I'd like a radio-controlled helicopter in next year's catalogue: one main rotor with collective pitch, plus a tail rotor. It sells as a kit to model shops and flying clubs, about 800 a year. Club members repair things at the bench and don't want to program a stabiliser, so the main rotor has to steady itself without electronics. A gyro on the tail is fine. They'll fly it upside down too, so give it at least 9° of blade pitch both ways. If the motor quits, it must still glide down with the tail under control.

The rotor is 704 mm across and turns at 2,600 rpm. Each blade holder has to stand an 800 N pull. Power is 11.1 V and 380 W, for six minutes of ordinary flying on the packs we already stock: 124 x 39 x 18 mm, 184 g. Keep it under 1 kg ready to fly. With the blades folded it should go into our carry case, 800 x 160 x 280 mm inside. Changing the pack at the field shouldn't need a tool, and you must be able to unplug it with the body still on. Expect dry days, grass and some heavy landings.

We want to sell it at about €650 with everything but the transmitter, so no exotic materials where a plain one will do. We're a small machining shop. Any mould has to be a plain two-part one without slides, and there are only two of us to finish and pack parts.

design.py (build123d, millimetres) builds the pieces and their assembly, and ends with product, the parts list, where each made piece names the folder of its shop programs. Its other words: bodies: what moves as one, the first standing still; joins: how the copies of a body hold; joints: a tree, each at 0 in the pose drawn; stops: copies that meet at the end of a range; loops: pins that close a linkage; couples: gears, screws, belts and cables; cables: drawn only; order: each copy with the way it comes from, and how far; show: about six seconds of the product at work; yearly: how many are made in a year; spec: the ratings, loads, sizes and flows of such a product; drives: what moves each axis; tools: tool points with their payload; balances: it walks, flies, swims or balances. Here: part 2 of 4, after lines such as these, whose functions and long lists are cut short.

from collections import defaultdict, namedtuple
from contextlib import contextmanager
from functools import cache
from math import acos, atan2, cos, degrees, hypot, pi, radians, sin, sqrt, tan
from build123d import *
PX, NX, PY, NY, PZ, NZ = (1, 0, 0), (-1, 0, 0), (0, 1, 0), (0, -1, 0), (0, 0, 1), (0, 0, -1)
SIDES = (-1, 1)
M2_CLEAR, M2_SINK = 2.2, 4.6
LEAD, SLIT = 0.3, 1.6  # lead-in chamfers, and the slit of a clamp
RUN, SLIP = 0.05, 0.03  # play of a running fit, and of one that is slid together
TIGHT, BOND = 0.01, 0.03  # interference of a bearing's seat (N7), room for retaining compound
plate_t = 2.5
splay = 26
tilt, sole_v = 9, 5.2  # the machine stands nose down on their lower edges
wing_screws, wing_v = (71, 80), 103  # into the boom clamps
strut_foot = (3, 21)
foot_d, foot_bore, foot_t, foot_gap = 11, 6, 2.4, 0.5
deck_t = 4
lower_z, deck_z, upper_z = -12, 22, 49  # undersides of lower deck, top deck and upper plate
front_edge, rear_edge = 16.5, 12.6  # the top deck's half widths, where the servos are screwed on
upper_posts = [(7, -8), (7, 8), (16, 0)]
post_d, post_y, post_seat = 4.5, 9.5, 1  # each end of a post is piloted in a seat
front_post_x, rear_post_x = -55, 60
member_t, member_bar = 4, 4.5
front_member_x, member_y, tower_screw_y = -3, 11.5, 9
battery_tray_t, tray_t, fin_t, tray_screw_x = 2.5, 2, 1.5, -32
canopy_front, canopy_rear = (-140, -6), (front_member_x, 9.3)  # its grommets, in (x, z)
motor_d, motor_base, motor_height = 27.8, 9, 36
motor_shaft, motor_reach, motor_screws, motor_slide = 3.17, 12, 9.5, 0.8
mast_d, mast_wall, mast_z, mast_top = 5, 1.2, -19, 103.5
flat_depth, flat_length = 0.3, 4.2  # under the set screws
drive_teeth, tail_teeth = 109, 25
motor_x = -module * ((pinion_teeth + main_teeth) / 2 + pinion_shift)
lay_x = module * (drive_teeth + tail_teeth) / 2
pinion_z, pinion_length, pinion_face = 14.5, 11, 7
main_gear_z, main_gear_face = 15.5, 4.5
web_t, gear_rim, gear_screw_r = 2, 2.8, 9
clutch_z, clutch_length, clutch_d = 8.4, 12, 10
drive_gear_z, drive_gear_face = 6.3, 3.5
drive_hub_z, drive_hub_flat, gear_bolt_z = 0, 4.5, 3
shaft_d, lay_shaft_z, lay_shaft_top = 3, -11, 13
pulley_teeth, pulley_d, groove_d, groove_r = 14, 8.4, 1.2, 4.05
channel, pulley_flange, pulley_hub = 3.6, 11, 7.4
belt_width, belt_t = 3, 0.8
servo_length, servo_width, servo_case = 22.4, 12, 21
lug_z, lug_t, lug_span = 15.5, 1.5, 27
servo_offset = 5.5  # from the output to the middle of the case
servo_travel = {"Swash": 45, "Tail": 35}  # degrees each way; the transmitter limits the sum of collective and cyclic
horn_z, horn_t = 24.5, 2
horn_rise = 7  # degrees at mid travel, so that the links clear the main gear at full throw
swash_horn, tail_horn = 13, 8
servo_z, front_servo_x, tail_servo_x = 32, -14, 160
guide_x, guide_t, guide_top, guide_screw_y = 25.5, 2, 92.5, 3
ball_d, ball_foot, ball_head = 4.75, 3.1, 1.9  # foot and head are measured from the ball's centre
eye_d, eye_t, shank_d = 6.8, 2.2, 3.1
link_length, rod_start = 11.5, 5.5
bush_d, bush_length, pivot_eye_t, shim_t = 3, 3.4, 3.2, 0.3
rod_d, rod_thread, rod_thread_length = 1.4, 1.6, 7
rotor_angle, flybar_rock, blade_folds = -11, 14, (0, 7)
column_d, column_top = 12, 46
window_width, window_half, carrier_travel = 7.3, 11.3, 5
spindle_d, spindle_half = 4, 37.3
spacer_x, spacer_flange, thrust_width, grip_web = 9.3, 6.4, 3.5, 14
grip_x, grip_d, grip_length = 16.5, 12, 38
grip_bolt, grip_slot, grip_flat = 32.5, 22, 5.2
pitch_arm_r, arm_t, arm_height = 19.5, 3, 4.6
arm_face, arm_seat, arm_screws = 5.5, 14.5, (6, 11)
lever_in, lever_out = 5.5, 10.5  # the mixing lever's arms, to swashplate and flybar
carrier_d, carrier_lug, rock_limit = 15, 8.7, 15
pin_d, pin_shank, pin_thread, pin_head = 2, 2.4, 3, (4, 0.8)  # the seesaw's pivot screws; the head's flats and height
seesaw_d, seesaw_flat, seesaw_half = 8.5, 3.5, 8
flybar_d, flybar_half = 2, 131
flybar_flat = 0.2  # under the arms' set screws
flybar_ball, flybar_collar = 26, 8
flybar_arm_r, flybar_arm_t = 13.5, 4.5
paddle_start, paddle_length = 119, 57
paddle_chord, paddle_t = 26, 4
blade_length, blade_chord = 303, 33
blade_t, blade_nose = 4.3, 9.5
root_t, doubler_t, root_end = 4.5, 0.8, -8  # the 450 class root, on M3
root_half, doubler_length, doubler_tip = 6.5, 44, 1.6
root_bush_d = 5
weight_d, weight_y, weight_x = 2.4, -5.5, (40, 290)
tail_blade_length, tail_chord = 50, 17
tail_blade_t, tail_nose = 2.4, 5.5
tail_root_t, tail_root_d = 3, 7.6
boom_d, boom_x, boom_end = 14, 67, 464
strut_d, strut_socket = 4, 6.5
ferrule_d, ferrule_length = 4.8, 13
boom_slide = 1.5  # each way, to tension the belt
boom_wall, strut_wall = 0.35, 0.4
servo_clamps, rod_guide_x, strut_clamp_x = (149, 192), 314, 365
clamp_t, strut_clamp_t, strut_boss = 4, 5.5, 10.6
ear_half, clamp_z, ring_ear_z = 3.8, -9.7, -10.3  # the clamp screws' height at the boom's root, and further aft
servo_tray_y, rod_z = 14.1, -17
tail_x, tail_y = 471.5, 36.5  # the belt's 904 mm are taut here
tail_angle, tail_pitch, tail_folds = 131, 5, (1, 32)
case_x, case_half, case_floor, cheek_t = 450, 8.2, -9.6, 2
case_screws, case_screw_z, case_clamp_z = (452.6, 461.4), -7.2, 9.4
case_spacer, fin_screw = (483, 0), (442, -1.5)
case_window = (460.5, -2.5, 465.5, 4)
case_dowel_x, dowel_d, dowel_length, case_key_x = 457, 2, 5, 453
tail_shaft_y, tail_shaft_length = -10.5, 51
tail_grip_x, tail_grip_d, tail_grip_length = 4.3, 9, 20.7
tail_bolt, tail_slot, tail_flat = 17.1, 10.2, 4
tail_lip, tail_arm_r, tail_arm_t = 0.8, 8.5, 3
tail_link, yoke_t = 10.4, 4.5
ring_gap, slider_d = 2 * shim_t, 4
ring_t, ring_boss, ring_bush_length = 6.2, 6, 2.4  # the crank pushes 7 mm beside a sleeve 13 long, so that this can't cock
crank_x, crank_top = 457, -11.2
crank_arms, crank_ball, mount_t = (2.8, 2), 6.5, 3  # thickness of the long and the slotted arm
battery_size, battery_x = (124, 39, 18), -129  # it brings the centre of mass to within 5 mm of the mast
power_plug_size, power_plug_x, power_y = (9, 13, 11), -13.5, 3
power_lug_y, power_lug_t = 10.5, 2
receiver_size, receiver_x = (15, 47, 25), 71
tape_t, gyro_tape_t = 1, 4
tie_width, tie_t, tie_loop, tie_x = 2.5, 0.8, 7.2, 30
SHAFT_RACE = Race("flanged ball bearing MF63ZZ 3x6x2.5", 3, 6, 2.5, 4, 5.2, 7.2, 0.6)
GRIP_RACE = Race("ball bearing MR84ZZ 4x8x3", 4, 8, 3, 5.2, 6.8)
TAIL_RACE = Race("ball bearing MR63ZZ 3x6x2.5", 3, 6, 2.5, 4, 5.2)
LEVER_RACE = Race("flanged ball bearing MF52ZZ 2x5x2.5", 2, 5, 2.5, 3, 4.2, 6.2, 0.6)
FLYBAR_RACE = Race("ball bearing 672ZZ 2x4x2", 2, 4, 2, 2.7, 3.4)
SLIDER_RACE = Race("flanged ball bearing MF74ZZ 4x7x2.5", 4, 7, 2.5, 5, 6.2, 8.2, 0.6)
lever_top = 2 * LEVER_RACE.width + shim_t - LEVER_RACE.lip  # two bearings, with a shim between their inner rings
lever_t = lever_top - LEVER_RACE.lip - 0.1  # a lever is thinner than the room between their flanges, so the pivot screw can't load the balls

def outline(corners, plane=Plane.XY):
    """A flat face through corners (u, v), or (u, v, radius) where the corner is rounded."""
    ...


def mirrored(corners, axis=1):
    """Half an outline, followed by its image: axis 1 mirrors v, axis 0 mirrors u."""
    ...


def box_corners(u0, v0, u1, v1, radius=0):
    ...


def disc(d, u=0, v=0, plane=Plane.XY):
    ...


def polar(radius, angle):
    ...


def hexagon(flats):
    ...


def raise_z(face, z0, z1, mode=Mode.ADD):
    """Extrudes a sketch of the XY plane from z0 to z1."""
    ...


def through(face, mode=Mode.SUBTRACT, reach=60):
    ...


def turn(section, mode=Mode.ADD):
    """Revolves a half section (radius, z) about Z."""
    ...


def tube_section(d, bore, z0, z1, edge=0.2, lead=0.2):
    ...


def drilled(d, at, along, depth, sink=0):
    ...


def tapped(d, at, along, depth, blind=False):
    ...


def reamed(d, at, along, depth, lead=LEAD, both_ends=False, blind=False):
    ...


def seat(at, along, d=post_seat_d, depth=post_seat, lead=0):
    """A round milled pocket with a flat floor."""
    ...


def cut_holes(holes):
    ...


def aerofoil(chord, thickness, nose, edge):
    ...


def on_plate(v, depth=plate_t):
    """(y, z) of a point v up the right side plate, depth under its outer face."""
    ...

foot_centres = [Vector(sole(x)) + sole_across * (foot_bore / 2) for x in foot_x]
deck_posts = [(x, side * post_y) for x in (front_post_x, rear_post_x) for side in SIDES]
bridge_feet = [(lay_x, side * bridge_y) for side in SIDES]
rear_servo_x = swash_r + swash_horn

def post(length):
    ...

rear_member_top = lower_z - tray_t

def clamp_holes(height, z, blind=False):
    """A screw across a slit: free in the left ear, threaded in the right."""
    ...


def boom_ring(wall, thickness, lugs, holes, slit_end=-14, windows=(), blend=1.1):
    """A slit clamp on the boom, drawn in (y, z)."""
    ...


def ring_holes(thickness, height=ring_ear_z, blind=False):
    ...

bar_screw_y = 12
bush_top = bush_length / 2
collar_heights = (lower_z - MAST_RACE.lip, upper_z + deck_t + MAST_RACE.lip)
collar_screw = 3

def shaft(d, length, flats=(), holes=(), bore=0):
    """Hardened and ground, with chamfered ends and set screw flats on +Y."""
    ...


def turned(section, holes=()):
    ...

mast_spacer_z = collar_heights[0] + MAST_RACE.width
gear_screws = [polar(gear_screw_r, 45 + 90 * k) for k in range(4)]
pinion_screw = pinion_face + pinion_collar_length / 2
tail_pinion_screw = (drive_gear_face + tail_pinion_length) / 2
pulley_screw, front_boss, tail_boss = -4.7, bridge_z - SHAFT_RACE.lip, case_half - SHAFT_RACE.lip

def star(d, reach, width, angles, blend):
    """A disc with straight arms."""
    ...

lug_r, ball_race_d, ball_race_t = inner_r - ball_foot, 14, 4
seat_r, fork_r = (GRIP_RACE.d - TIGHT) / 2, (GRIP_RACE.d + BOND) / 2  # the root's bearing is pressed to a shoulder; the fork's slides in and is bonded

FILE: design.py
grip_section = [(seat_r + LEAD, 0), (grip_d / 2 - 0.5, 0), (grip_d / 2, 0.5), (grip_d / 2, grip_length - 2.5), (4.9, grip_length), (fork_r + LEAD, grip_length), (fork_r, grip_length - LEAD), (fork_r, grip_web),
                (2.9, grip_web), (2.9, GRIP_RACE.width), (seat_r, GRIP_RACE.width), (seat_r, LEAD)]
grip_holes = [drilled(3.1, (grip_flat, 0, grip_bolt), NX, 2 * grip_flat), *[tapped(2, (0, arm_face, z), NY, arm_face - 2.5) for z in arm_screws]]


def fork(slot_z, gap, flat, length):
    """A blade grip's fork along Z, with flats for its bolt along X."""
    for x0, x1 in ((-gap / 2, gap / 2), (flat, 2 * flat), (-2 * flat, -flat)):
        through(outline(box_corners(x0, slot_z, x1, length + 1), Plane.XZ))


def make_main_grip():
    with BuildPart() as grip:
        turn(grip_section)
        fork(grip_slot, root_t + RUN, grip_flat, grip_length)
        through(outline(box_corners(arm_face, -1, grip_d, arm_seat), Plane.YZ))
        cut_holes(grip_holes)
    return grip.part


arm_end = ball_foot + lever_top + shim_t
pitch_arm_holes = [*[drilled(M2_CLEAR, (grip_x + z, -arm_face - arm_t, 0), PY, arm_t) for z in arm_screws], tapped(2, (arm_end, -pitch_arm_r, 0), PX, 7.5)]


def make_pitch_arm():
    end, back, r = grip_x + arm_screws[1] + 3, arm_face + arm_t, pitch_arm_r
    corners = [(grip_x + 0.5, -arm_face, 1), (end, -arm_face), (end, -back, 1), (grip_x + 3, -back, 1.6), (arm_end + 5, -r - 2.3, 2), (arm_end, -r - 2.3, 0.5), (arm_end, -r + 2.3, 0.5), (arm_end + 3.4, -r + 2.3, 1.6)]
    with BuildPart() as arm:
        raise_z(outline(corners), -arm_height / 2, arm_height / 2)
        cut_holes(pitch_arm_holes)
    return arm.part


lever_bore = reamed(LEVER_RACE.d - TIGHT, (0, 0, lever_t), NZ, lever_t, 0.2, both_ends=True)
lever_holes = [lever_bore, *[tapped(2, (x, 0, lever_t), NZ, lever_t) for x in (-lever_in, lever_out)]]


def make_mixing_lever():
    with BuildPart() as lever:
        raise_z(outline([(-lever_in - 2.3, -1.8, 1.8), (0, -3.9, 3.8), (lever_out + 2.3, -1.9, 1.8), (lever_out + 2.3, 1.9, 1.8), (0, 3.9, 3.8), (-lever_in - 2.3, 1.8, 1.8)]), 0, lever_t)
        cut_holes(lever_holes)
    return lever.part


carrier_floor = -(seesaw_half - LEAD) * sin(radians(rock_limit)) - seesaw_d / 2 * cos(radians(rock_limit))
carrier_section = [(column_d / 2 + LEAD, -10), (carrier_d / 2 - LEAD, -10), (carrier_d / 2, LEAD - 10), (carrier_d / 2, -4.5), (carrier_lug + LEAD, -2.6), (carrier_lug + LEAD, 3 - LEAD), (carrier_lug, 3),
                   (column_d / 2 + LEAD, 3), (column_d / 2, 3 - LEAD), (column_d / 2, LEAD - 10)]
carrier_holes = [tapped(pin_thread, (s * carrier_lug, 0, 0), (-s, 0, 0), 3) for s in SIDES]


def make_flybar_carrier():
    """Slides on the hub's column with collective, so that the paddles ignore it. The floor between its cheeks stops the seesaw."""
    with BuildPart() as carrier:
        turn(carrier_section)
        through(outline(box_corners(-window_width / 2 - 0.1, carrier_floor, window_width / 2 + 0.1, 8), Plane.XZ))
        for s in SIDES:
            through(outline(box_corners(s * carrier_lug, carrier_floor, s * 10, 8), Plane.XZ))
            through(outline(box_corners(s * 6, carrier_floor, s * 10, 8), Plane.YZ))
        cut_holes(carrier_holes)
    return carrier.part


seesaw_seat, seesaw_bore_r, seesaw_bore = seesaw_half - FLYBAR_RACE.width, (FLYBAR_RACE.d - TIGHT) / 2, flybar_d + 0.3
seesaw_section = mirrored([(seesaw_bore / 2, seesaw_seat - 0.3), (1.55, seesaw_seat - 0.3), (1.55, seesaw_seat), (seesaw_bore_r, seesaw_seat), (seesaw_bore_r, seesaw_half - 0.2), (seesaw_bore_r + 0.2, seesaw_half),
                           (seesaw_d / 2 - LEAD, seesaw_half), (seesaw_d / 2, seesaw_half - LEAD)])
seesaw_holes = [drilled(3.2, (seesaw_flat, 0, 0), NX, 2 * seesaw_flat), *[seat((s * seesaw_flat, 0, 0), (-s, 0, 0), FLYBAR_RACE.d + BOND, FLYBAR_RACE.width, 0.2) for s in SIDES]]


def make_seesaw():
    """Two bearings in its ends carry the flybar; it rocks on two more in its flats."""
    with BuildPart() as seesaw:
        turn(seesaw_section)
        through(outline(box_corners(-seesaw_flat, -seesaw_d, seesaw_flat, seesaw_d)), Mode.INTERSECT)
        cut_holes(seesaw_holes)
    return seesaw.part


pin_tip, pin_shoulder = seesaw_flat - FLYBAR_RACE.width, seesaw_flat + RUN  # along the seesaw's axis, from the mast's
pin_relief, pin_neck = 0.9, 2.3
pin_thread_z = (column_d / 2 - 0.1, carrier_lug - pin_relief)
pin_section = [(0, pin_tip), (pin_d / 2 - 0.2, pin_tip), (pin_d / 2, pin_tip + 0.2), (pin_d / 2, pin_shoulder), (pin_shank / 2, pin_shoulder), (pin_shank / 2, pin_thread_z[0]), (pin_thread / 2, pin_thread_z[0] + LEAD),
               (pin_thread / 2, pin_thread_z[1]), (pin_neck / 2, pin_thread_z[1]), (pin_neck / 2, carrier_lug), (2.4, carrier_lug), (2.4, carrier_lug + pin_head[1]), (0, carrier_lug + pin_head[1])]


def make_seesaw_pin():
    """A pivot screw: its head seats on the carrier, its shank slides in the hub's slot, and its tip carries a bearing."""
    with BuildPart() as pin:
        turn(pin_section)
        through(hexagon(pin_head[0]), Mode.INTERSECT)
    return pin.part


paddle_thread, flybar_screw_y = flybar_half - paddle_start, seesaw_half + shim_t + 2


def make_flybar():
    """Its two flats lie opposite, and set the arms in one plane."""
    with BuildPart() as bar:
        turn(tube_section(flybar_d, 0, -flybar_half, flybar_half, LEAD))
        for s in SIDES:
            z = s * flybar_screw_y
            through(outline(box_corners(s * (flybar_d / 2 - flybar_flat), z - flat_length / 2, s * flybar_d, z + flat_length / 2), Plane.XZ))
    return bar.part


flybar_arm_y = seesaw_half + shim_t
flybar_arm_holes = [reamed(flybar_d + 0.02, (0, flybar_arm_y, 0), PY, 4, 0), tapped(2, (3.6, flybar_screw_y, 0), NX, 3.4), tapped(2, (-flybar_arm_r, ball_foot, 0), PY, 4.5, True)]


def make_flybar_arm():
    """Reaches round the column, so that its ball lies on the seesaw's axis."""
    y, r = flybar_arm_y, flybar_arm_r
    corners = [(3.6, y, 0.5), (3.6, y + 4, 0.5), (-r - 2.1, y + 4, 5), (-r - 2.1, ball_foot, 0.3), (-r + 2.1, ball_foot, 0.3), (-r + 2.1, y, 2.1)]
    with BuildPart() as arm:
        raise_z(outline(corners), -flybar_arm_t / 2, flybar_arm_t / 2)
        cut_holes(flybar_arm_holes)
    return arm.part


flybar_collar_section = [(flybar_d / 2 + 0.01, 0), (1.7, 0), (3.25, 3), (3.25, flybar_collar - 0.5), (2.75, flybar_collar), (flybar_d / 2 + 0.01, flybar_collar)]
flybar_collar_screw = 5.2
flybar_collar_holes = [tapped(2, (0, 3.25, flybar_collar_screw), NY, 3.8, True)]


def make_flybar_collar():
    return turned(flybar_collar_section, flybar_collar_holes)


paddle_holes = [tapped(2, (0, 0, 0), PX, paddle_thread + 1, True)]
paddle_nose = 7.5


def make_paddle(holes=paddle_holes):
    tail = paddle_chord - paddle_nose
    with BuildPart() as paddle:
        extrude(Pos(-1, 0, 0) * aerofoil(paddle_chord, paddle_t, paddle_nose, 0.7), paddle_length + 2, dir=PX)
        through(outline([(0, -paddle_nose - 0.2, 3), (paddle_length, -paddle_nose - 0.2, 6), (paddle_length, tail + 0.2, 4), (0, tail + 0.2)]), Mode.INTERSECT)
        cut_holes(holes)
    return paddle.part


blade_tail, blade_edge, core_t = blade_chord - blade_nose, 0.7, root_t - 2 * doubler_t
blade_plan = [(root_end, -root_half, 6), (4, -root_half, 20), (16, -blade_nose - 0.2, 20), (blade_length, -blade_nose - 0.2, 13), (blade_length, blade_tail + 0.2, 1), (31, blade_tail + 0.2, 6),
              (4, root_half, 8), (root_end, root_half, 6)]
blade_holes = [drilled(root_bush_d, (0, 0, core_t / 2), NZ, core_t)]
doubler_plan = mirrored([(root_end + 0.3, root_half - 0.3, 5.8), (8, root_half - 0.3, 20), (doubler_length, doubler_tip, doubler_tip)])
pocket_plan = mirrored([(root_end - 4, root_half + 2.4), (doubler_length + RUN, doubler_tip + RUN, doubler_tip)])
groove_width = weight_d + 0.1


def blade_strip():
    with BuildPart() as strip:
        extrude(Pos(-10, 0, 0) * aerofoil(blade_chord, blade_t, blade_nose, blade_edge), blade_length + 20, dir=PX)
    return strip.part


def weight_slot():
    r = groove_width / 2
    return outline(box_corners(weight_x[0] - r, weight_y - r, weight_x[1] + r, weight_y + r, r))


def make_main_blade():
    """The doublers lie in tapered pockets, so no step runs across the grain; the nose weight lies in a closed groove in the underside."""
    r, (start, end) = groove_width / 2, weight_x
    with BuildPart() as blade:
        add(blade_strip())
        through(outline(blade_plan), Mode.INTERSECT)
        for z in (-blade_t, core_t / 2):
            raise_z(outline(pocket_plan), z, z + blade_t - core_t / 2, Mode.SUBTRACT)
        raise_z(weight_slot(), -blade_t, 0, Mode.SUBTRACT)
        revolve(outline([(start - r, weight_y), (end + r, weight_y), (end + r, weight_y + r, r), (start - r, weight_y + r, r)]), Axis((0, weight_y, 0), PX), 180, mode=Mode.SUBTRACT)
        cut_holes(blade_holes)
    return blade.part


weight_length = weight_x[1] - weight_x[0]


def make_blade_weight():
    return turned(tube_section(weight_d, 0, 0, weight_length, 0))


def make_blade_filler():
    """Beds the weight and closes its groove; sanded to the aerofoil before painting."""
    with BuildPart() as filler:
        raise_z(weight_slot(), -blade_t, -0.3)
        add(blade_strip(), mode=Mode.INTERSECT)
        extrude(disc(weight_d, weight_y, 0, Plane.YZ.offset(weight_x[0])), weight_length, mode=Mode.SUBTRACT)
    return filler.part


doubler_holes = [drilled(root_bush_d, (0, 0, doubler_t), NZ, doubler_t)]


def make_root_doubler():
    with BuildPart() as doubler:
        raise_z(outline(doubler_plan), 0, doubler_t)
        cut_holes(doubler_holes)
    return doubler.part


root_bush_r = root_bush_d / 2 - 0.02
root_bush_section = [(1.55, RUN), (root_bush_r, RUN), (root_bush_r, root_t / 2), (3.1, root_t / 2), (3.1, root_t / 2 + 0.2), (1.8, 3.5), (1.55, 3.5)]


def make_root_bush():
    """One from each face lines the bolt's hole; its cone fills the fork's bore, so that the bolt is loaded close to the cheeks"""
    return turned(root_bush_section)


# ---------------------------------------------------------------- boom and tail

boom_length, boom_slot_z = boom_end - boom_x, wing_screws[1] - boom_x
boom_holes = [drilled(2.1, (0, -boom_d / 2, case_key_x - boom_x), PY, 1)]


def make_boom():
    """A screw's tip in the hole keys the tail case to it; one in the slot keeps it upright while it slides to tension the belt"""
    with BuildPart() as boom:
        turn(tube_section(boom_d, boom_d - 2 * boom_wall, 0, boom_length, 0, 0))
        extrude(outline(box_corners(-1.05, boom_slot_z - boom_slide - 1.05, 1.05, boom_slot_z + boom_slide + 1.05, 1.05), Plane.XZ), boom_d, dir=PY, mode=Mode.SUBTRACT)
        cut_holes(boom_holes)
    return boom.part


strut_low = (strut_foot[0], *on_plate(strut_foot[1], -ball_foot))
strut_high = (strut_clamp_x, strut_boss + ball_foot, 0)
strut_length = round((Vector(strut_high) - Vector(strut_low)).length - 2 * strut_socket)


def make_strut():
    return turned(tube_section(strut_d, strut_d - 2 * strut_wall, 0, strut_length, 0, 0))


ferrule_section = tube_section(ferrule_d, strut_d + BOND, 0, ferrule_length, 0, 0)


def make_strut_ferrule():
    """Keeps the thin tube from splitting over its link's shank."""
    return turned(ferrule_section)


ring_ears = box_corners(-ear_half, ring_ear_z - 2.2, ear_half, -3, 0.8)
servo_clamp_holes = [*ring_holes(clamp_t, blind=True), tapped(2, (servo_tray_y, ring_ear_z, clamp_t / 2), NX, 4.8, True)]


def make_servo_clamp():
    foot = [(-ear_half, -3), (-ear_half, ring_ear_z - 2.2, 0.8), (servo_tray_y, ring_ear_z - 2.2), (servo_tray_y, ring_ear_z + 2.2), (5.2, ring_ear_z + 2.2, 1.1), (5.2, -3)]
    return boom_ring(1, clamp_t, [foot], servo_clamp_holes)


rod_guide_holes = [*ring_holes(clamp_t), drilled(4, (0.3, rod_z - 0.7, clamp_t), NZ, clamp_t)]


def make_rod_guide():
    """The pushrod's eye hangs on the right ear."""
    low = ring_ear_z - 2.2
    ears = [(-ear_half, -3), (-ear_half, low, 0.8), (SLIT / 2, low), (SLIT / 2, low - 1.8, 0.8), (-3.1, low - 1.8, 2.6), (-3.1, rod_z - 3.9, 2.8), (ear_half, rod_z - 3.9, 3.4), (ear_half, -3)]
    return boom_ring(1, clamp_t, [ears], rod_guide_holes, low - 1.2)


strut_clamp_holes = [*ring_holes(strut_clamp_t), *[tapped(2, (s * strut_boss, 0, strut_clamp_t / 2), (-s, 0, 0), strut_boss - 6.5) for s in SIDES]]


def make_strut_clamp():
    return boom_ring(1.6, strut_clamp_t, [ring_ears, box_corners(-strut_boss, -2.4, strut_boss, 2.4, 0.4)], strut_clamp_holes)


tail_servo_z = rod_z - tail_horn
tail_lugs = [tail_servo_x + servo_offset + s * lug_span / 2 for s in SIDES]
servo_tray_holes = [*[drilled(M2_CLEAR, (x, ring_ear_z, tray_t), NZ, tray_t) for x in servo_clamps], *[tapped(2, (x, tail_servo_z, tray_t), NZ, tray_t) for x in tail_lugs]]


def make_servo_tray():
    """Drawn in (x, z); the servo goes into it from below."""
    (front, rear), low, high = servo_clamps, tail_servo_z - 3.5, tail_servo_z + servo_width / 2 + 0.2
    x0, x1 = (tail_servo_x + servo_offset + s * (servo_length / 2 + 0.2) for s in SIDES)
    corners = [(front - 3.5, ring_ear_z + 3, 2), (front - 3.5, low, 3), (x0, low, 0.5), (x0, high, 1.1), (x1, high, 1.1), (x1, low, 0.5), (tail_lugs[1] + 3.2, low, 3),
               (tail_lugs[1] + 3.2, ring_ear_z - 5, 3), (rear + 4, ring_ear_z - 4, 2), (rear + 4, ring_ear_z + 3, 2)]
    with BuildPart() as tray:
        raise_z(outline(corners), 0, tray_t)
        cut_holes(servo_tray_holes)
    return tray.part


case_length = boom_end - case_x
tail_block_holes = [reamed(boom_d + SLIP, (0, 0, case_length), NZ, case_length, both_ends=True), *clamp_holes(case_clamp_z, case_length / 2), tapped(2, (0, case_floor, case_key_x - case_x), PY, 3),
                    *[reamed(dowel_d - 2 * TIGHT, (s * case_half, case_screw_z, case_dowel_x - case_x), (-s, 0, 0), dowel_length - cheek_t + 0.6, 0, blind=True) for s in SIDES],
                    *[tapped(2, (s * case_half, case_screw_z, x - case_x), (-s, 0, 0), 3.6, True) for x in case_screws for s in SIDES]]


def make_tail_block():
    half = [(case_half, case_floor, 1), (case_half, 3.6, 5), (ear_half, 7.6, 2.1), (ear_half, case_clamp_z + 2.2, 0.8)]
    with BuildPart() as block:
        raise_z(outline(mirrored(half, 0)), 0, case_length)
        through(outline(box_corners(-SLIT / 2, 0, SLIT / 2, 13)))
        cut_holes(tail_block_holes)
    return block.part


def cheek_holes(z, outward):
    """From the cheek's inner face. The dowel and the spacer's seat bring both bearings in line."""
    return [reamed(SHAFT_RACE.d - TIGHT, (tail_x, 0, z), outward, cheek_t, 0.2), reamed(dowel_d + TIGHT, (case_dowel_x, case_screw_z, z), outward, cheek_t, 0.2), seat((*case_spacer, z), outward),
            *[drilled(M2_CLEAR, (*p, z), outward, cheek_t) for p in (case_spacer, *[(x, case_screw_z) for x in case_screws])]]


right_cheek_holes, left_cheek_holes = cheek_holes(cheek_t, NZ), [*cheek_holes(0, PZ), tapped(2, (*fin_screw, 0), PZ, cheek_t)]


def cheek(front, holes):
    """A side of the open tail case, drawn in (x, z)."""
    with BuildPart() as part:
        raise_z(outline([*front, (boom_end + 2, case_floor, 3), (case_spacer[0] + 3.4, -3.8, 3), (case_spacer[0] + 3.4, 3.8, 3), (tail_x, 7, 10)]), 0, cheek_t)
        through(outline(box_corners(*case_window, 2.1)))
        cut_holes(holes)
    return part.part


def make_left_cheek():
    """Its tongue carries the fin."""
    return cheek([(case_x + 6, 6, 3), (case_x + 4, 3, 2), (fin_screw[0] - 2.8, 2, 1.5), (fin_screw[0] - 2.8, -6, 2), (case_x - 4, case_floor, 2)], left_cheek_holes)


def make_right_cheek():
    return cheek([(case_x, 5, 2), (case_x, case_floor, 1)], right_cheek_holes)


case_spacer_length = 2 * (case_half + post_seat)


def make_case_spacer():
    return post(case_spacer_length)


fin_holes = [drilled(d, (*p, fin_t), NZ, fin_t) for d, p in ((M2_CLEAR, fin_screw), (M2_CLEAR, (case_screws[0], case_screw_z)), (2.2, (461.2, -26.2)))]


def make_fin():
    """A tail skid with an eye for a trailing aerial, drawn in (x, z)."""
    corners = [(438.5, 3.8, 1), (456, 3.8, 1), (455.5, -10, 10), (459.3, -23, 1.1), (464.2, -23, 2.6), (464.2, -29, 2.4), (462.3, -30, 1.1), (479, -78.5, 3), (492.3, -79, 2.6), (492.3, -85, 2.6),
               (474, -84.5, 4), (448, -22, 60), (437.5, -7.5, 3)]
    with BuildPart() as fin:
        raise_z(outline(corners), 0, fin_t)
        cut_holes(fin_holes)
    return fin.part


tail_shaft_flats = [y - tail_shaft_y for y in (pulley_screw, tail_y)]


def make_tail_shaft():
    return shaft(shaft_d, tail_shaft_length, tail_shaft_flats)


tail_hub_d, tail_thrust_x = 8, tail_grip_x + tail_lip
tail_hub_half = tail_thrust_x + thrust_width + shim_t + 2 * TAIL_RACE.width
stub_r, tail_shoulder = TAIL_RACE.bore / 2, tail_grip_x - 0.3
tail_hub_section = mirrored([(0, tail_hub_half), (stub_r - 0.15, tail_hub_half), (stub_r, tail_hub_half - 0.15), (stub_r, tail_shoulder), (tail_hub_d / 2 - LEAD, tail_shoulder), (tail_hub_d / 2, tail_shoulder - LEAD)])
tail_hub_holes = [*[tapped(2, (0, 0, s * tail_hub_half), (0, 0, -s), 4.6, True) for s in SIDES], reamed(shaft_d, (tail_hub_d / 2, 0, 0), NX, tail_hub_d, 0), tapped(3, (0, tail_hub_d / 2, 0), NY, tail_hub_d / 2)]


def make_tail_hub():
    """Each stub carries a thrust bearing, for the blade's 180 N of pull, and two ball bearings."""
    return turned(tail_hub_section, tail_hub_holes)


tail_lip_d, tail_seat, tail_flange = 4.4, (TAIL_RACE.d + BOND) / 2, tail_arm_r + 2.3
tail_grip_section = [(tail_lip_d / 2, 0), (tail_flange, 0), (tail_flange, tail_arm_t), (tail_grip_d / 2, tail_arm_t), (tail_grip_d / 2, tail_grip_length - 1.5), (3.9, tail_grip_length),
                     (tail_seat + LEAD, tail_grip_length), (tail_seat, tail_grip_length - LEAD), (tail_seat, tail_lip), (tail_lip_d / 2, tail_lip)]
tail_grip_holes = [drilled(2.1, (tail_flat, 0, tail_bolt), NX, 2 * tail_flat), *[tapped(2, (*p, 0), PZ, tail_arm_t) for p in ((0, -tail_arm_r), (tail_arm_r, 0))]]


def make_tail_grip():
    """One arm takes the link. The other, square to the blade, carries a screw and nut, whose pull cancels half of the moment that flattens the pitch"""
    with BuildPart() as grip:
        turn(tail_grip_section)
        raise_z(star(tail_grip_d + 0.1, tail_flange + 1, 4.2, (0, -90), 3.2), 0, tail_grip_length, Mode.INTERSECT)
        fork(tail_slot, tail_root_t + 0.1, tail_flat, tail_grip_length)
        cut_holes(tail_grip_holes)
    return grip.part


def make_tail_blade():
    """The leading edge is at -Y. A cone on each face of the root fills the fork's bore, so that the bolt is loaded close to the cheeks."""
    tail = tail_chord - tail_nose
    plan = [(0, -3.6), (9, -tail_nose - 0.2, 10), (tail_blade_length, -tail_nose - 0.2, 8), (tail_blade_length + 1, tail + 0.2, 0.6), (11, tail + 0.2, 4), (0, 3.6)]
    with BuildPart() as blade:
        extrude(aerofoil(tail_chord, tail_blade_t, tail_nose, 0.7), tail_blade_length + 2, dir=PX)
        through(outline(plan), Mode.INTERSECT)
        raise_z(disc(tail_root_d), -tail_root_t / 2, tail_root_t / 2)
        turn(mirrored([(0, 2.6), (1.35, 2.6), (2.4, tail_root_t / 2)]))
        through(disc(2.1))
    return blade.part


ring_half = ring_t / 2 + SLIDER_RACE.lip
slider_length = 2 * ring_half + ring_gap + yoke_t
slider_section = [(shaft_d / 2 + 0.015, -0.6), (2.5, -0.6), (2.5, 0), (slider_d / 2, 0), (slider_d / 2, slider_length - 0.2), (slider_d / 2 - 0.2, slider_length), (shaft_d / 2 + 0.015, slider_length)]


def make_slider_sleeve():
    return turned(slider_section)


slider_ring_holes = [reamed(SLIDER_RACE.d - TIGHT, (0, 0, ring_t), NZ, ring_t, 0.2, both_ends=True), tapped(2, (0, -ring_boss, ring_t / 2), PY, 3)]


def make_slider_ring():
    """The pin's thread runs through, between the two bearings."""
    with BuildPart() as ring:
        raise_z(outline(mirrored([(4.8, 4.8, 4.7), (4.8, -2, 4.7), (2.4, -ring_boss, 0.5)], 0)), 0, ring_t)
        cut_holes(slider_ring_holes)
    return ring.part


slider_bush_section = tube_section(bush_d - 0.04, 2.1, 0, ring_bush_length, 0, 0)


def make_slider_bush():
    """Clamped under the slider ring; it runs in the bellcrank's slot."""
    return turned(slider_bush_section)


yoke_holes = [reamed(slider_d + BOND, (0, 0, yoke_t), NZ, yoke_t, 0.2), *[tapped(2, (s * (tail_grip_x + tail_arm_t), -s * tail_arm_r, yoke_t / 2), (-s, 0, 0), tail_arm_t) for s in SIDES]]


def make_pitch_yoke():
    x, r = tail_grip_x, tail_arm_r
    half = [(-2.6, -3.6, 2.5), (x, -3.6, 1.1), (x, -r - 2.1, 0.3), (x + tail_arm_t, -r - 2.1, 0.8), (x + tail_arm_t, -1.5, 3)]
    with BuildPart() as yoke:
        raise_z(outline(half + [(-u, -v, radius) for u, v, radius in half]), 0, yoke_t)
        cut_holes(yoke_holes)
    return yoke.part


tail_link_holes = [reamed(bush_d, (x, 0, pivot_eye_t / 2), NZ, pivot_eye_t, 0) for x in (0, tail_link)]


def make_tail_link(holes=tail_link_holes):
    with BuildPart() as link:
        raise_z(outline(box_corners(-2.7, -2.7, tail_link + 2.7, 2.7, 2.7)), -pivot_eye_t / 2, pivot_eye_t / 2)
        cut_holes(holes)
    return link.part


yoke_z = -tail_arm_r * sin(radians(tail_pitch)) - sqrt(tail_link ** 2 - (tail_arm_r * (1 - cos(radians(tail_pitch)))) ** 2)
ring_z = yoke_z - yoke_t / 2 - ring_gap - ring_half
crank_y, crank_z, ring_pin = tail_y + ring_z, crank_top - lever_top, -ring_boss - ring_bush_length / 2
tail_rod = crank_x + crank_ball - tail_servo_x - 2 * rod_start
crank_reach, crank_step = tail_x - crank_x, lever_t - crank_arms[0]
bellcrank_holes = [reamed(LEVER_RACE.d - TIGHT, (0, 0, 0), PZ, lever_t, 0.2, both_ends=True), tapped(2, (crank_ball, -crank_y, crank_step), PZ, crank_arms[0])]


def make_bellcrank():
    """The long arm takes the pushrod. The slotted one passes low under the turning yoke, then rises to the slider's pin."""
    long_arm, slot, high = hypot(crank_ball, crank_y), bush_d / 2 + 0.03, ring_pin + crank_arms[1] / 2 - crank_z
    back, front, half = crank_reach - 4.9, crank_reach - 2.5, 2  # the riser
    with BuildPart() as crank:
        raise_z(disc(7.4), 0, lever_t)
        raise_z(Rot(0, 0, degrees(atan2(-crank_y, crank_ball))) * outline(mirrored([(0, 2.8), (long_arm + 2.2, 2.1, 2)])), crank_step, lever_t)
        raise_z(outline(mirrored([(0, 2.8), (back, half), (front, half)])), 0, crank_arms[1])
        raise_z(outline(box_corners(back, -half, front, half)), 0, high)
        raise_z(outline(mirrored([(back, half), (front, half), (front + 1.5, 2.8), (crank_reach + 3.8, 2.8, 2.7)])), high - crank_arms[1], high)
        through(outline(box_corners(crank_reach - slot - 0.3, -slot, crank_reach + slot + 1, slot, slot)))
        cut_holes(bellcrank_holes)
    return crank.part


mount_y, mount_z, mount_nose = case_half + cheek_t, crank_top + shim_t, 5
crank_mount_holes = [*[drilled(M2_CLEAR, (x, mount_y + mount_t, case_screw_z - mount_z), NY, mount_t) for x in case_screws], tapped(2, (crank_x, crank_y, mount_nose), NZ, mount_nose)]


def make_crank_mount():
    with BuildPart() as mount:
        raise_z(outline(box_corners(case_x, mount_y, boom_end, mount_y + mount_t)), 0, 6.6)
        raise_z(outline([(crank_x - 2.1, mount_y), (crank_x + 2.1, mount_y), (crank_x + 2.1, crank_y + 2.2, 2), (crank_x - 2.1, crank_y + 2.2, 2)]), 0, mount_nose)
        cut_holes(crank_mount_holes)
    return mount.part


# ---------------------------------------------------------------- bought parts

def bearing_outer(race):
    r, w, shield = race.d / 2, race.width, race.inner / 2 + RUN
    rim = [(race.flange / 2, 0), (race.flange / 2, race.lip), (r, race.lip)] if race.flange else [(r - 0.15, 0), (r, 0.15)]
    return turned([(race.outer / 2, 0), *rim, (r, w - 0.15), (r - 0.15, w), (race.outer / 2, w), (race.outer / 2, w - LEAD), (shield, w - LEAD), (shield, LEAD), (race.outer / 2, LEAD)])


def bearing_inner(race):
    """Its bore lies in the middle of the catalogue's tolerance: a push fit on a ground shaft."""
    return turned(tube_section(race.inner, race.bore - TIGHT / 2, 0, race.width, 0, 0.15))


def thrust_housing_washer(race):
    """With the balls and their cage; it has the bore and outside of the ball bearing beside it."""
    b, r = race.bore / 2, race.d / 2
    return turned([(b + 0.1, 0), (r - 0.18, 0), (r - 0.03, 0.15), (r - 0.03, 1), (r - 0.3, 1), (r - 0.3, thrust_width - 1), (b + 0.3, thrust_width - 1), (b + 0.3, 1), (b + 0.1, 1)])


def thrust_shaft_washer(race):
    return turned(tube_section(race.d - 0.2, race.bore, thrust_width - 1, thrust_width, 0, 0))


HEADS = {1.6: (3, 1.5), 2: (3.8, 1.5), 2.5: (4.5, 2), 3: (5.5, 2.5)}  # ISO 4762: head and key


def key_socket(key, top, depth):
    raise_z(hexagon(key), top - depth, top, Mode.SUBTRACT)


def screw(d, length, head="cap"):
    """ISO 4762 cap, ISO 7380 button, ISO 10642 countersunk or ISO 4026 set screw."""
    r, (across, key), tip = d / 2, HEADS[d], 0.12 * d
    shank = [(0, -length), (r - tip, -length), (r, tip - length)]
    top = {"cap": [(r, 0), (across / 2, 0), (across / 2, 0.9 * d), (across / 2 - 0.08 * d, d), (0, d)], "button": [(r, 0), (2.85, 0), (2.85, 0.4), (1.3, 1.65), (0, 1.65)],
           "sunk": [(r, -0.62 * d), (1.12 * d, 0), (0, 0)], "set": [(r, 0), (0, 0)]}[head]
    with BuildPart() as part:
        turn(shank + top)
        key_socket({"cap": key, "button": 2, "sunk": 1.3, "set": 0.9 if d == 2 else 1.5}[head], top[-1][1], 0.55 * d if head == "cap" else 1.1)
    return part.part


def nut(d, flats, height, collar):
    with BuildPart() as part:
        raise_z(hexagon(flats), 0, height)
        turn([(0, height), (0.475 * flats, height), (0.4 * flats, collar), (0, collar)])
        through(disc(d))
    return part.part


def washer(bore, d, t):
    return turned(tube_section(d, bore, 0, t, 0, 0))


def make_damper():
    with BuildPart() as ring:
        Torus(spindle_d / 2 + 1, 1)
    return ring.part


def grommet(d, neck, bore):
    return turned(mirrored([(bore / 2, bush_top), (d / 2, bush_top, 0.5), (d / 2, 0.5), (neck / 2, 0.5)]))


def make_link_end():
    with BuildPart() as end:
        raise_z(disc(eye_d), -eye_t / 2, eye_t / 2)
        extrude(disc(shank_d, plane=Plane.YZ.offset(4.5)), link_length - 4.5)
        raise_z(outline(mirrored([(2, 2), (5, 1.2)])), -eye_t / 2, eye_t / 2)
        Sphere(ball_d / 2 + 0.025, mode=Mode.SUBTRACT)
        extrude(disc(rod_thread, plane=Plane.YZ.offset(4.8)), link_length, mode=Mode.SUBTRACT)
    return end.part


def make_link_ball():
    with BuildPart() as ball:
        Sphere(ball_d / 2)
        raise_z(disc(2 * ball_d), -ball_head, ball_head, Mode.INTERSECT)
        turn([(0, -ball_head), (1.42, -ball_head), (1.42, -2.4), (1.8, -2.8), (1.8, -ball_foot), (0, -ball_foot)])
        through(disc(2.05))
    return ball.part


def make_swash_ball():
    with BuildPart() as ball:
        Sphere(5)
        raise_z(disc(12), -3, 3, Mode.INTERSECT)
        through(disc(mast_d + RUN))
    return ball.part


def make_swash_ball_race():
    with BuildPart() as race:
        turn(tube_section(ball_race_d, 0, -ball_race_t / 2, ball_race_t / 2))
        Sphere(5.025, mode=Mode.SUBTRACT)
    return race.part


motor_holes = [tapped(3, (0, s * motor_screws, 0), PZ, 5) for s in SIDES]


def make_motor_stator():
    r = motor_d / 2
    with BuildPart() as stator:
        turn([(motor_shaft / 2 + RUN, 0), (r - 1, 0), (r, 1), (r, motor_base), (r - 2.5, motor_base), (r - 2.5, motor_height - 5), (motor_shaft / 2 + RUN, motor_height - 5)])
        for k in range(4):
            raise_z(disc(4.5, *polar(r - 1, 45 + 90 * k)), 0, motor_base - 3, Mode.SUBTRACT)
        cut_holes(motor_holes)
    return stator.part


def make_motor_rotor():
    r, low = motor_d / 2, motor_base + 0.5
    with BuildPart() as rotor:
        turn([(0, -motor_reach), (motor_shaft / 2 - LEAD, -motor_reach), (motor_shaft / 2, LEAD - motor_reach), (motor_shaft / 2, motor_height - 4.9), (3, motor_height - 4.9), (3, motor_height - 3), (r - 2.2, motor_height - 3),
              (r - 2.2, low), (r, low), (r, motor_height - 1), (r - 1, motor_height), (0, motor_height)])
        raise_z(outline(box_corners(motor_shaft / 2 - flat_depth, -2, 3, 2)), -motor_reach, -1, Mode.SUBTRACT)
        for k in range(5):
            raise_z(disc(5.5, *polar(7.5, 72 * k)), motor_height - 3, motor_height, Mode.SUBTRACT)
    return rotor.part


def make_servo_case():
    """The output is on Z; the case runs along +X."""
    front, half = servo_offset - servo_length / 2, servo_width / 2
    with BuildPart() as case:
        raise_z(outline(box_corners(front, -half, front + servo_length, half, 1)), 0, servo_case)
        raise_z(outline(box_corners(servo_offset - lug_span / 2 - 2.1, -half, servo_offset + lug_span / 2 + 2.1, half, 1)), lug_z, lug_z + lug_t)
        raise_z(disc(11), servo_case, horn_z - 0.5)
        raise_z(disc(5, 6), servo_case, horn_z - 1.5)
        raise_z(disc(4 + RUN), servo_case - 3, horn_z, Mode.SUBTRACT)
        for s in SIDES:
            through(disc(2.1, servo_offset + s * lug_span / 2))
    return case.part


def servo_horn(reach):
    with BuildPart() as horn:
        raise_z(disc(4), servo_case - 2.95, horn_z)
        raise_z(disc(10.6 if reach > 10 else 7), horn_z, horn_z + horn_t)
        raise_z(outline(mirrored([(0, 3.2), (reach + 2.4, 2.2, 2)])), horn_z, horn_z + horn_t)
        raise_z(disc(4), horn_z + 1, horn_z + horn_t, Mode.SUBTRACT)
        through(disc(2.05, reach))
    return horn.part


def make_belt():
    """Lies flat on both pulleys, with a quarter twist in the boom; its teeth are left off"""
    r, span = (pulley_d + belt_t) / 2, tail_x - lay_x
    band = box_corners(-belt_t / 2, -belt_width / 2, belt_t / 2, belt_width / 2)
    with BuildPart() as belt:
        for side in SIDES:
            shares = (0, 0.02, *[k / 6 for k in range(1, 6)], 0.98, 1)
            twists = (0, 0, *[15 * k for k in range(1, 6)], 90, 90)
            loft([Pos(span * s, side * r * (1 - t / 90), -side * r * t / 90) * Rot(-t, 0, 0) * outline(band, Plane.YZ) for s, t in zip(shares, twists)], ruled=True)
        revolve(Pos(0, r, 0) * outline(band, Plane.YZ), Axis.Z, 180)
        revolve(Pos(span, 0, r) * Rot(90, 0, 0) * outline(band, Plane.YZ), Axis((span, 0, 0), PY), 180)
    return belt.part

def brick(size, edge):
    """A cased unit or a pad, standing on z = 0."""
    with BuildPart() as part:
        Box(*size, align=(Align.CENTER, Align.CENTER, Align.MIN))
        if edge:
            fillet(part.edges(), edge)
    return part.part


plug_size, plug_pitch, plug_depth, plug_z, plug_count = (2.5, 8, 14), 8.6, 6, 7, 5
socket_y = [(k - plug_count // 2) * plug_pitch for k in range(plug_count)]


def make_receiver():
    """Of its six servo sockets the five in use are drawn, in its front face"""
    with BuildPart() as case:
        add(brick(receiver_size, 1.5))
        for y in socket_y:
            extrude(outline(box_corners(y - plug_size[1] / 2, plug_z - plug_size[0] / 2, y + plug_size[1] / 2, plug_z + plug_size[0] / 2), Plane.YZ.offset(-receiver_size[0] / 2)), plug_depth, mode=Mode.SUBTRACT)
    return case.part


def make_power_plug():
    """Its face is at the top; it is screwed on by two lugs."""
    with BuildPart() as plug:
        add(brick(power_plug_size, 0))
        raise_z(outline(box_corners(-3, -power_lug_y - 3, 3, power_lug_y + 3, 3)), 0, power_lug_t)
        for s in SIDES:
            through(disc(M2_CLEAR, 0, s * power_lug_y))
    return plug.part


lead_socket_size = (4, 10, 18)


def make_lead_socket():
    """On the gyro's lead; it takes the tail servo's plug."""
    with BuildPart() as socket:
        add(brick(lead_socket_size, 0))
        raise_z(outline(box_corners(-plug_size[0] / 2, -plug_size[1] / 2, plug_size[0] / 2, plug_size[1] / 2)), lead_socket_size[2] - plug_depth, lead_socket_size[2], Mode.SUBTRACT)
    return socket.part


def make_lamp():
    return turned([(0, 0), (1.8, 0), (1.8, 1.6, 1.5), (0, 1.6)])


def make_cable_tie():
    """Round a deck's rail and the lead beside it; its head stands on the rail."""
    with BuildPart() as tie:
        extrude(outline(box_corners(-tie_t, -tie_t, tie_loop + tie_t, deck_t + tie_t, tie_t), Plane.YZ), tie_width / 2, both=True)
        raise_z(outline(box_corners(-1.9, 0.5, 1.9, 4.3, 0.5)), deck_t, deck_t + 3)
        through(outline(box_corners(0, 0, tie_loop, deck_t), Plane.YZ))
    return tie.part


def make_strap():
    half, high = battery_size[1] / 2, battery_size[2] + tape_t + battery_tray_t
    with BuildPart() as strap:
        extrude(outline(box_corners(-half - 1, -1, half + 1, high + 1, 1), Plane.YZ), 5, both=True)
        through(outline(box_corners(-half, 0, half, high), Plane.YZ))
    return strap.part


# ---------------------------------------------------------------- where each copy lies, what it moves with, and when it goes in

# Every thread in metal is fitted with thread-locking compound or has a lock nut. The rods are tight in their nylon ends, which lock them.
places, bodies = defaultdict(list), defaultdict(list, frame=[])
joins, joints, loops, stages = [], [], [], [[]]


def at(origin, z_dir=PZ, x_dir=None):
    return Location(Plane(origin=origin, x_dir=x_dir, z_dir=z_dir))


def point(frame, *p):
    return (frame * Pos(*p)).position


def way(frame, v=PZ):
    return (point(frame, *v) - frame.position).normalized()


def rounded(vector):
    return [round(v, 5) for v in vector]


def copy(piece, place, body="frame"):
    places[piece].append(place)
    bodies[body].append(name := f"{piece}-{len(places[piece])}")
    return name


def put(copies, direction, travel=20):
    stages[-1].append({"put": copies, "from": rounded(direction), "travel": travel})


def fit(piece, place, body="frame", comes=PZ, travel=20):
    """One copy, which comes from the side `comes` of its own coordinates."""
    put([name := copy(piece, place, body)], way(place, comes), travel)
    return name


def laid(piece, place, how, body="frame"):
    stages[-1].append({"put": [name := copy(piece, place, body)], "in_place": how})
    return name


@contextmanager
def group(name, direction, travel):
    stages.append([])
    yield
    steps = stages.pop()
    stages[-1].append({"group": name, "steps": steps})
    put(["@" + name], direction, travel)


def fasten(piece, frame, spot, outward, body="frame"):
    return fit(piece, frame * at(spot, outward), body)


def unit(fixed, moving, place, bodies_of, comes=PZ, travel=20, turned_to=None):
    """A bought unit's two parts, which go in together."""
    pair = [copy(fixed, place, bodies_of[0]), copy(moving, turned_to or place, bodies_of[1])]
    put(pair, way(place, comes), travel)
    return pair


def bearing(name, place, housing, housing_body, shaft_body, comes=NZ, travel=20, held="press"):
    """Goes into its housing; gives the inner ring."""
    outer, inner = unit(name + " outer", name + " inner", place, (housing_body, shaft_body), comes, travel)
    joins.append([outer, housing, held])
    return inner


def lever_bearings(place, housing, housing_body, shaft_body):
    """One from each side of a lever that begins at z = 0; pressed by both rings, the second stops on the shim."""
    bearing("Lever bearing", place * Pos(0, 0, -LEVER_RACE.lip), housing, housing_body, shaft_body)
    fit("Shim 2 mm", place * Pos(0, 0, LEVER_RACE.width - LEVER_RACE.lip), shaft_body)
    bearing("Lever bearing", place * at((0, 0, lever_top), NZ), housing, housing_body, shaft_body)


def joint(name, kind, on, frame, axis=PZ, spot=(0, 0, 0), span=None, moves=None, **more):
    joints.append({"name": name, "type": kind, "on": on, "moves": moves or name, "at": rounded(point(frame, *spot)), "axis": rounded(way(frame, axis)), **({"range": span} if span else {}), **more})


def along_link(ball, other):
    """At a ball's centre: X toward the link's other end, Z as near the ball's axis as may be."""
    x, z = (other.position - ball.position).normalized(), way(ball)
    return at(ball.position, z - x * z.dot(x), x)


def link_end(ball, other, body, ball_body):
    return unit("Link end", "Link ball", along_link(ball, other), (body, ball_body), NX, turned_to=ball)


def centred(a, b, length):
    """For a rod along Z, midway between two balls."""
    direction = (b.position - a.position).normalized()
    return at((a.position + b.position) / 2 - direction * (length / 2), direction)


def ball_loop(name, a, b):
    """The link is carried by ball a and closes its loop at ball b; each is (place, body)."""
    joint(name, "ball", a[1], along_link(a[0], b[0]), PX)
    loops.append({"type": "ball", "between": [name, b[1]], "at": rounded(b[0].position)})


def rod_link(name, rod_piece, length, a, b, direction, travel=25):
    with group(name, direction, travel):
        fit(rod_piece, centred(a[0], b[0], length), name)
        ends = [link_end(a[0], b[0], name, a[1]), link_end(b[0], a[0], name, b[1])]
    ball_loop(name, a, b)
    return ends


def hinged_link(name, rod_piece, length, pin, ball, direction):
    with group(name, direction, 20):
        fit(rod_piece, centred(pin[0], ball[0], length), name)
        fit("Hinged eye", along_link(pin[0], ball[0]), name, NX)
        link_end(ball[0], pin[0], name, ball[1])
    joint(name, "hinge", pin[1], pin[0])
    loops.append({"type": "ball", "between": [name, ball[1]], "at": rounded(ball[0].position)})


def ball_screw(ball, body, piece="Screw M2x8"):
    return fasten(piece, ball, (0, 0, ball_head), PZ, body)


def plate_place(side):
    y, z = on_plate(0, plate_t if side < 0 else 0)
    return at((0, side * y, z), (0, -cos(radians(splay)), -side * sin(radians(splay))), PX)


def plate_face(side, x, v):
    """On a side plate's outer face, Z outward."""
    y, z = on_plate(v, 0)
    return AIR * at((x, side * y, z), (0, side * cos(radians(splay)), sin(radians(splay))), PX)


def across(x):
    """For pieces drawn in (y, z), from x aft."""
    return AIR * at((x, 0, 0), PX, PY)


def beside(y):
    """For pieces drawn in (x, z), from y to the left."""
    return AIR * at((0, y, 0), NY, PX)


foot_low = point(Rot(0, -tilt, 0) * plate_place(-1), *tuple(foot_centres[0])[:2], plate_t / 2).Z - foot_d / 2
AIR = Pos(0, 0, -foot_low) * Rot(0, -tilt, 0)
MAST = AIR * Rot(0, 0, rotor_angle)
UP, DOWN, AFT, FORE, RIGHT, LEFT = (way(AIR, v) for v in (PZ, NZ, PX, NX, PY, NY))
lower_top, deck_top, upper_top = lower_z + deck_t, deck_z + deck_t, upper_z + deck_t

# Lower deck, with the tail drive's lay shaft
lower_deck = fit("Lower deck", AIR * Pos(0, 0, lower_z))
mast_rings = [bearing("Mast bearing", AIR * Pos(0, 0, collar_heights[0]), lower_deck, "frame", "main rotor")]
LAY = AIR * Pos(lay_x, 0, 0) * Rot(0, 0, -rotor_angle * drive_teeth / tail_teeth)
lay_rings = [bearing("Shaft bearing", LAY * at((0, 0, -pulley_hub), NZ), lower_deck, "frame", "lay shaft")]
with group("lay shaft and pulley", UP, 20):
    lay_shaft = fit("Lay shaft", LAY * Pos(0, 0, lay_shaft_z), "lay shaft")
    front_pulley = fit("Front pulley", LAY, "lay shaft", travel=30)
    fasten("Set screw M2x3", LAY, (0, shaft_d / 2 - flat_depth + 3, pulley_screw), PY, "lay shaft")
belt = laid("Belt", AIR * Pos(lay_x, 0, 0), "wound")  # the bridge shuts it in; the boom is slid over it later
with group("bridge", UP, 30):
    bridge = fit("Pulley bridge", AIR * at((lay_x, 0, 0), PZ, PY))
    lay_rings.append(bearing("Shaft bearing", LAY * Pos(0, 0, front_boss), bridge, "frame", "lay shaft"))
for p in bridge_feet:
    fasten("Screw M2x8", AIR, (*p, lower_z), NZ)
tail_pinion = fit("Tail pinion", LAY * Pos(0, 0, drive_gear_z), "lay shaft")
fasten("Set screw M2x3", LAY, (0, shaft_d / 2 - flat_depth + 3, drive_gear_z + tail_pinion_screw), PY, "lay shaft")
joins += [[ring, lay_shaft, "press"] for ring in lay_rings]

tray_z = lower_z - battery_tray_t
battery_tray = fit("Battery tray", AIR * Pos(0, 0, tray_z), comes=NZ)
for side in SIDES:
    fasten("Sunk screw M2x6", AIR, (tray_screw_x, side * post_y, tray_z), NZ)
fit("Canopy bar", across(canopy_front[0] - member_t / 2), comes=PY)
for side in SIDES:
    fasten("Sunk screw M2x6", AIR, (canopy_front[0], side * bar_screw_y, tray_z), NZ)
radio_tray = fit("Radio tray", AIR * Pos(0, 0, rear_member_top), comes=NZ)
fit("Rear member", across(rear_post_x - member_t / 2), comes=NY)
for x, y in deck_posts:
    fit("Deck post", AIR * Pos(x, y, lower_top - post_seat))
    fasten(*(("Sunk screw M2x10", AIR, (x, y, tray_z)) if x < 0 else ("Screw M2x14", AIR, (x, y, rear_member_top - member_bar))), NZ)


# Mast and gears
def lock_collar(place):
    fasten("Set screw M3x4", place, (0, mast_d / 2 - flat_depth + 4, collar_screw), PY, "main rotor")


def cross_bolt(z, half):
    fasten("Screw M2x12", MAST, (0, half, z), PY, "main rotor")
    fasten("Lock nut M2", MAST, (0, -half, z), NY, "main rotor")


mast = fit("Mast", MAST * Pos(0, 0, mast_z), "main rotor", travel=40)
collars = [MAST * at((0, 0, collar_heights[0]), NZ, NX), MAST * Pos(0, 0, collar_heights[1])]
fit("Mast collar", collars[0], "main rotor", travel=60)
fit("Front member", across(front_member_x - member_t / 2), comes=NY, travel=40)
for side in SIDES:
    fasten("Screw M2x8", AIR, (front_member_x, side * member_y, lower_top), PZ)
fit("Mast spacer", MAST * Pos(0, 0, mast_spacer_z), "main rotor", travel=115)
drive_gear = fit("Tail drive gear", MAST * Pos(0, 0, drive_gear_z), "main rotor", travel=110)
with group("main gear and freewheel", UP, 110):
    gear_hub = fit("Gear hub", AIR * Pos(0, 0, clutch_z), "main gear")
    cup, rollers = unit("Clutch cup", "Clutch rollers", AIR * Pos(0, 0, clutch_z), ("main gear", "main rotor"))
    main_gear = fit("Main gear", AIR * Pos(0, 0, main_gear_z), "main gear")
    for p in gear_screws:
        fasten("Screw M2x5", AIR, (*p, main_gear_z + web_t), PZ, "main gear")
sleeve = fit("Clutch sleeve", MAST * Pos(0, 0, drive_hub_z), "main rotor", travel=110)
cross_bolt(gear_bolt_z, drive_hub_flat)
lock_collar(collars[0])  # only now that the spacer has set the mast's height
joins += [[cup, gear_hub, "press"], [rollers, sleeve, "press"]]  # the rollers wedge on the sleeve only while the motor drives

# Top deck, with the motor and the front boom clamp
MOTOR = AIR * at((motor_x, 0, deck_top), PZ, NX)
with group("top deck", UP, 100):
    top_deck = fit("Top deck", AIR * Pos(0, 0, deck_z))
    for p in upper_posts:
        fit("Upper post", AIR * Pos(*p, deck_top - post_seat))
        fasten("Sunk screw M2x8", AIR, (*p, deck_z), NZ)
    with group("motor and pinion", UP, 30):
        motor = unit("Motor stator", "Motor rotor", MOTOR, ("frame", "motor"))
        fit("Pinion collar", MOTOR * Pos(0, 0, pinion_z + pinion_face - deck_top), "motor", NZ)
        pinion = fit("Motor pinion", MOTOR * Pos(0, 0, pinion_z - deck_top), "motor", NZ)
        fasten("Set screw M2x3", MOTOR, (motor_shaft / 2 - flat_depth + 3, 0, pinion_z + pinion_screw - deck_top), PX, "motor")
    for side in SIDES:
        fasten("Button screw M3x8", MOTOR, (0, side * motor_screws, -deck_t), NZ)
    front_clamp = fit("Front boom clamp", across(wing_screws[0] - member_t / 2), comes=NY)
    for side in SIDES:
        fasten("Screw M2x8", AIR, (wing_screws[0], side * tower_screw_y, deck_top), PZ)
for p in deck_posts:
    fasten("Screw M2x8", AIR, (*p, deck_top), PZ)
with group("upper plate", UP, 70):
    upper_plate = fit("Upper plate", AIR * Pos(0, 0, upper_z))
    mast_rings.append(bearing("Mast bearing", AIR * at((0, 0, collar_heights[1]), NZ), upper_plate, "frame", "main rotor"))
for p in upper_posts:
    fasten("Screw M2x8", AIR, (*p, upper_top), PZ)
fit("Mast collar", collars[1], "main rotor", travel=60)
lock_collar(collars[1])
joins += [[ring, mast, "press"] for ring in mast_rings]  # like all the shafts, it is a push fit in its inner rings and draws out by hand
guide = fit("Swash guide", across(guide_x), travel=4)
for side in SIDES:
    fasten("Screw M2x6", AIR, (guide_x + guide_t, side * guide_screw_y, upper_z + deck_t / 2), PX)

joint("main rotor", "hinge", "frame", AIR, NZ)
joint("freewheel", "hinge", "main rotor", AIR, NZ, (0, 0, clutch_z + clutch_length / 2), moves="main gear")
joint("motor", "hinge", "frame", MOTOR, spot=(0, 0, motor_base))
joint("lay shaft", "hinge", "frame", LAY)

# Servos
servos = {}


def servo(name, origin, output, case_way, arm_way, screw_piece, kind="Swash", from_behind=False):
    """Gives the place of the ball on its horn."""
    case, horn = AIR * at(origin, output, case_way), AIR * at(origin, output, arm_way)
    servos[name] = unit(kind + " servo case", kind + " servo horn", case, ("frame", name), NZ if from_behind else PZ, 35, horn)
    for s in SIDES:
        fasten(screw_piece, case, (servo_offset + s * lug_span / 2, 0, lug_z + lug_t * (not from_behind)), NZ if from_behind else PZ)
    joint(name, "hinge", "frame", horn, spot=(0, 0, servo_case), span=[-servo_travel[kind], servo_travel[kind]])
    return horn * Pos(swash_horn if kind == "Swash" else tail_horn, 0, horn_z + horn_t + ball_foot)


def horn_bolt(ball, body, head=ball_head):
    """Through a ball or bush and the nylon horn, into a lock nut."""
    fasten("Screw M2x10", ball, (0, 0, head), PZ, body)
    fit("Lock nut M2", ball * at((0, 0, -ball_foot - horn_t), NZ, PY), body, travel=4)


horn_way = (-cos(radians(horn_rise)), 0, sin(radians(horn_rise)))
horn_balls = {"rear servo": servo("rear servo", (rear_servo_x, rear_edge + lug_z + lug_t, servo_z), NY, PZ, horn_way, "Screw M2x5", from_behind=True),
              "right servo": servo("right servo", (front_servo_x, front_edge - lug_z, servo_z), PY, PZ, horn_way, "Screw M2x6"),
              "left servo": servo("left servo", (front_servo_x, lug_z - front_edge, servo_z), NY, PZ, horn_way, "Screw M2x6")}

# Boom, with its clamps and the tail case
TAIL = AIR * at((tail_x, tail_y, 0), PY, (cos(radians(tail_angle)), 0, sin(radians(tail_angle))))
boom = fit("Boom", across(boom_x), travel=40)


def clamp_screw(clamp, x, z):
    fasten("Screw M2x8", AIR, (x, -ear_half, z), NY)
    joins.append([clamp, boom, "clamp"])


clamp_screw(front_clamp, wing_screws[0], clamp_z)
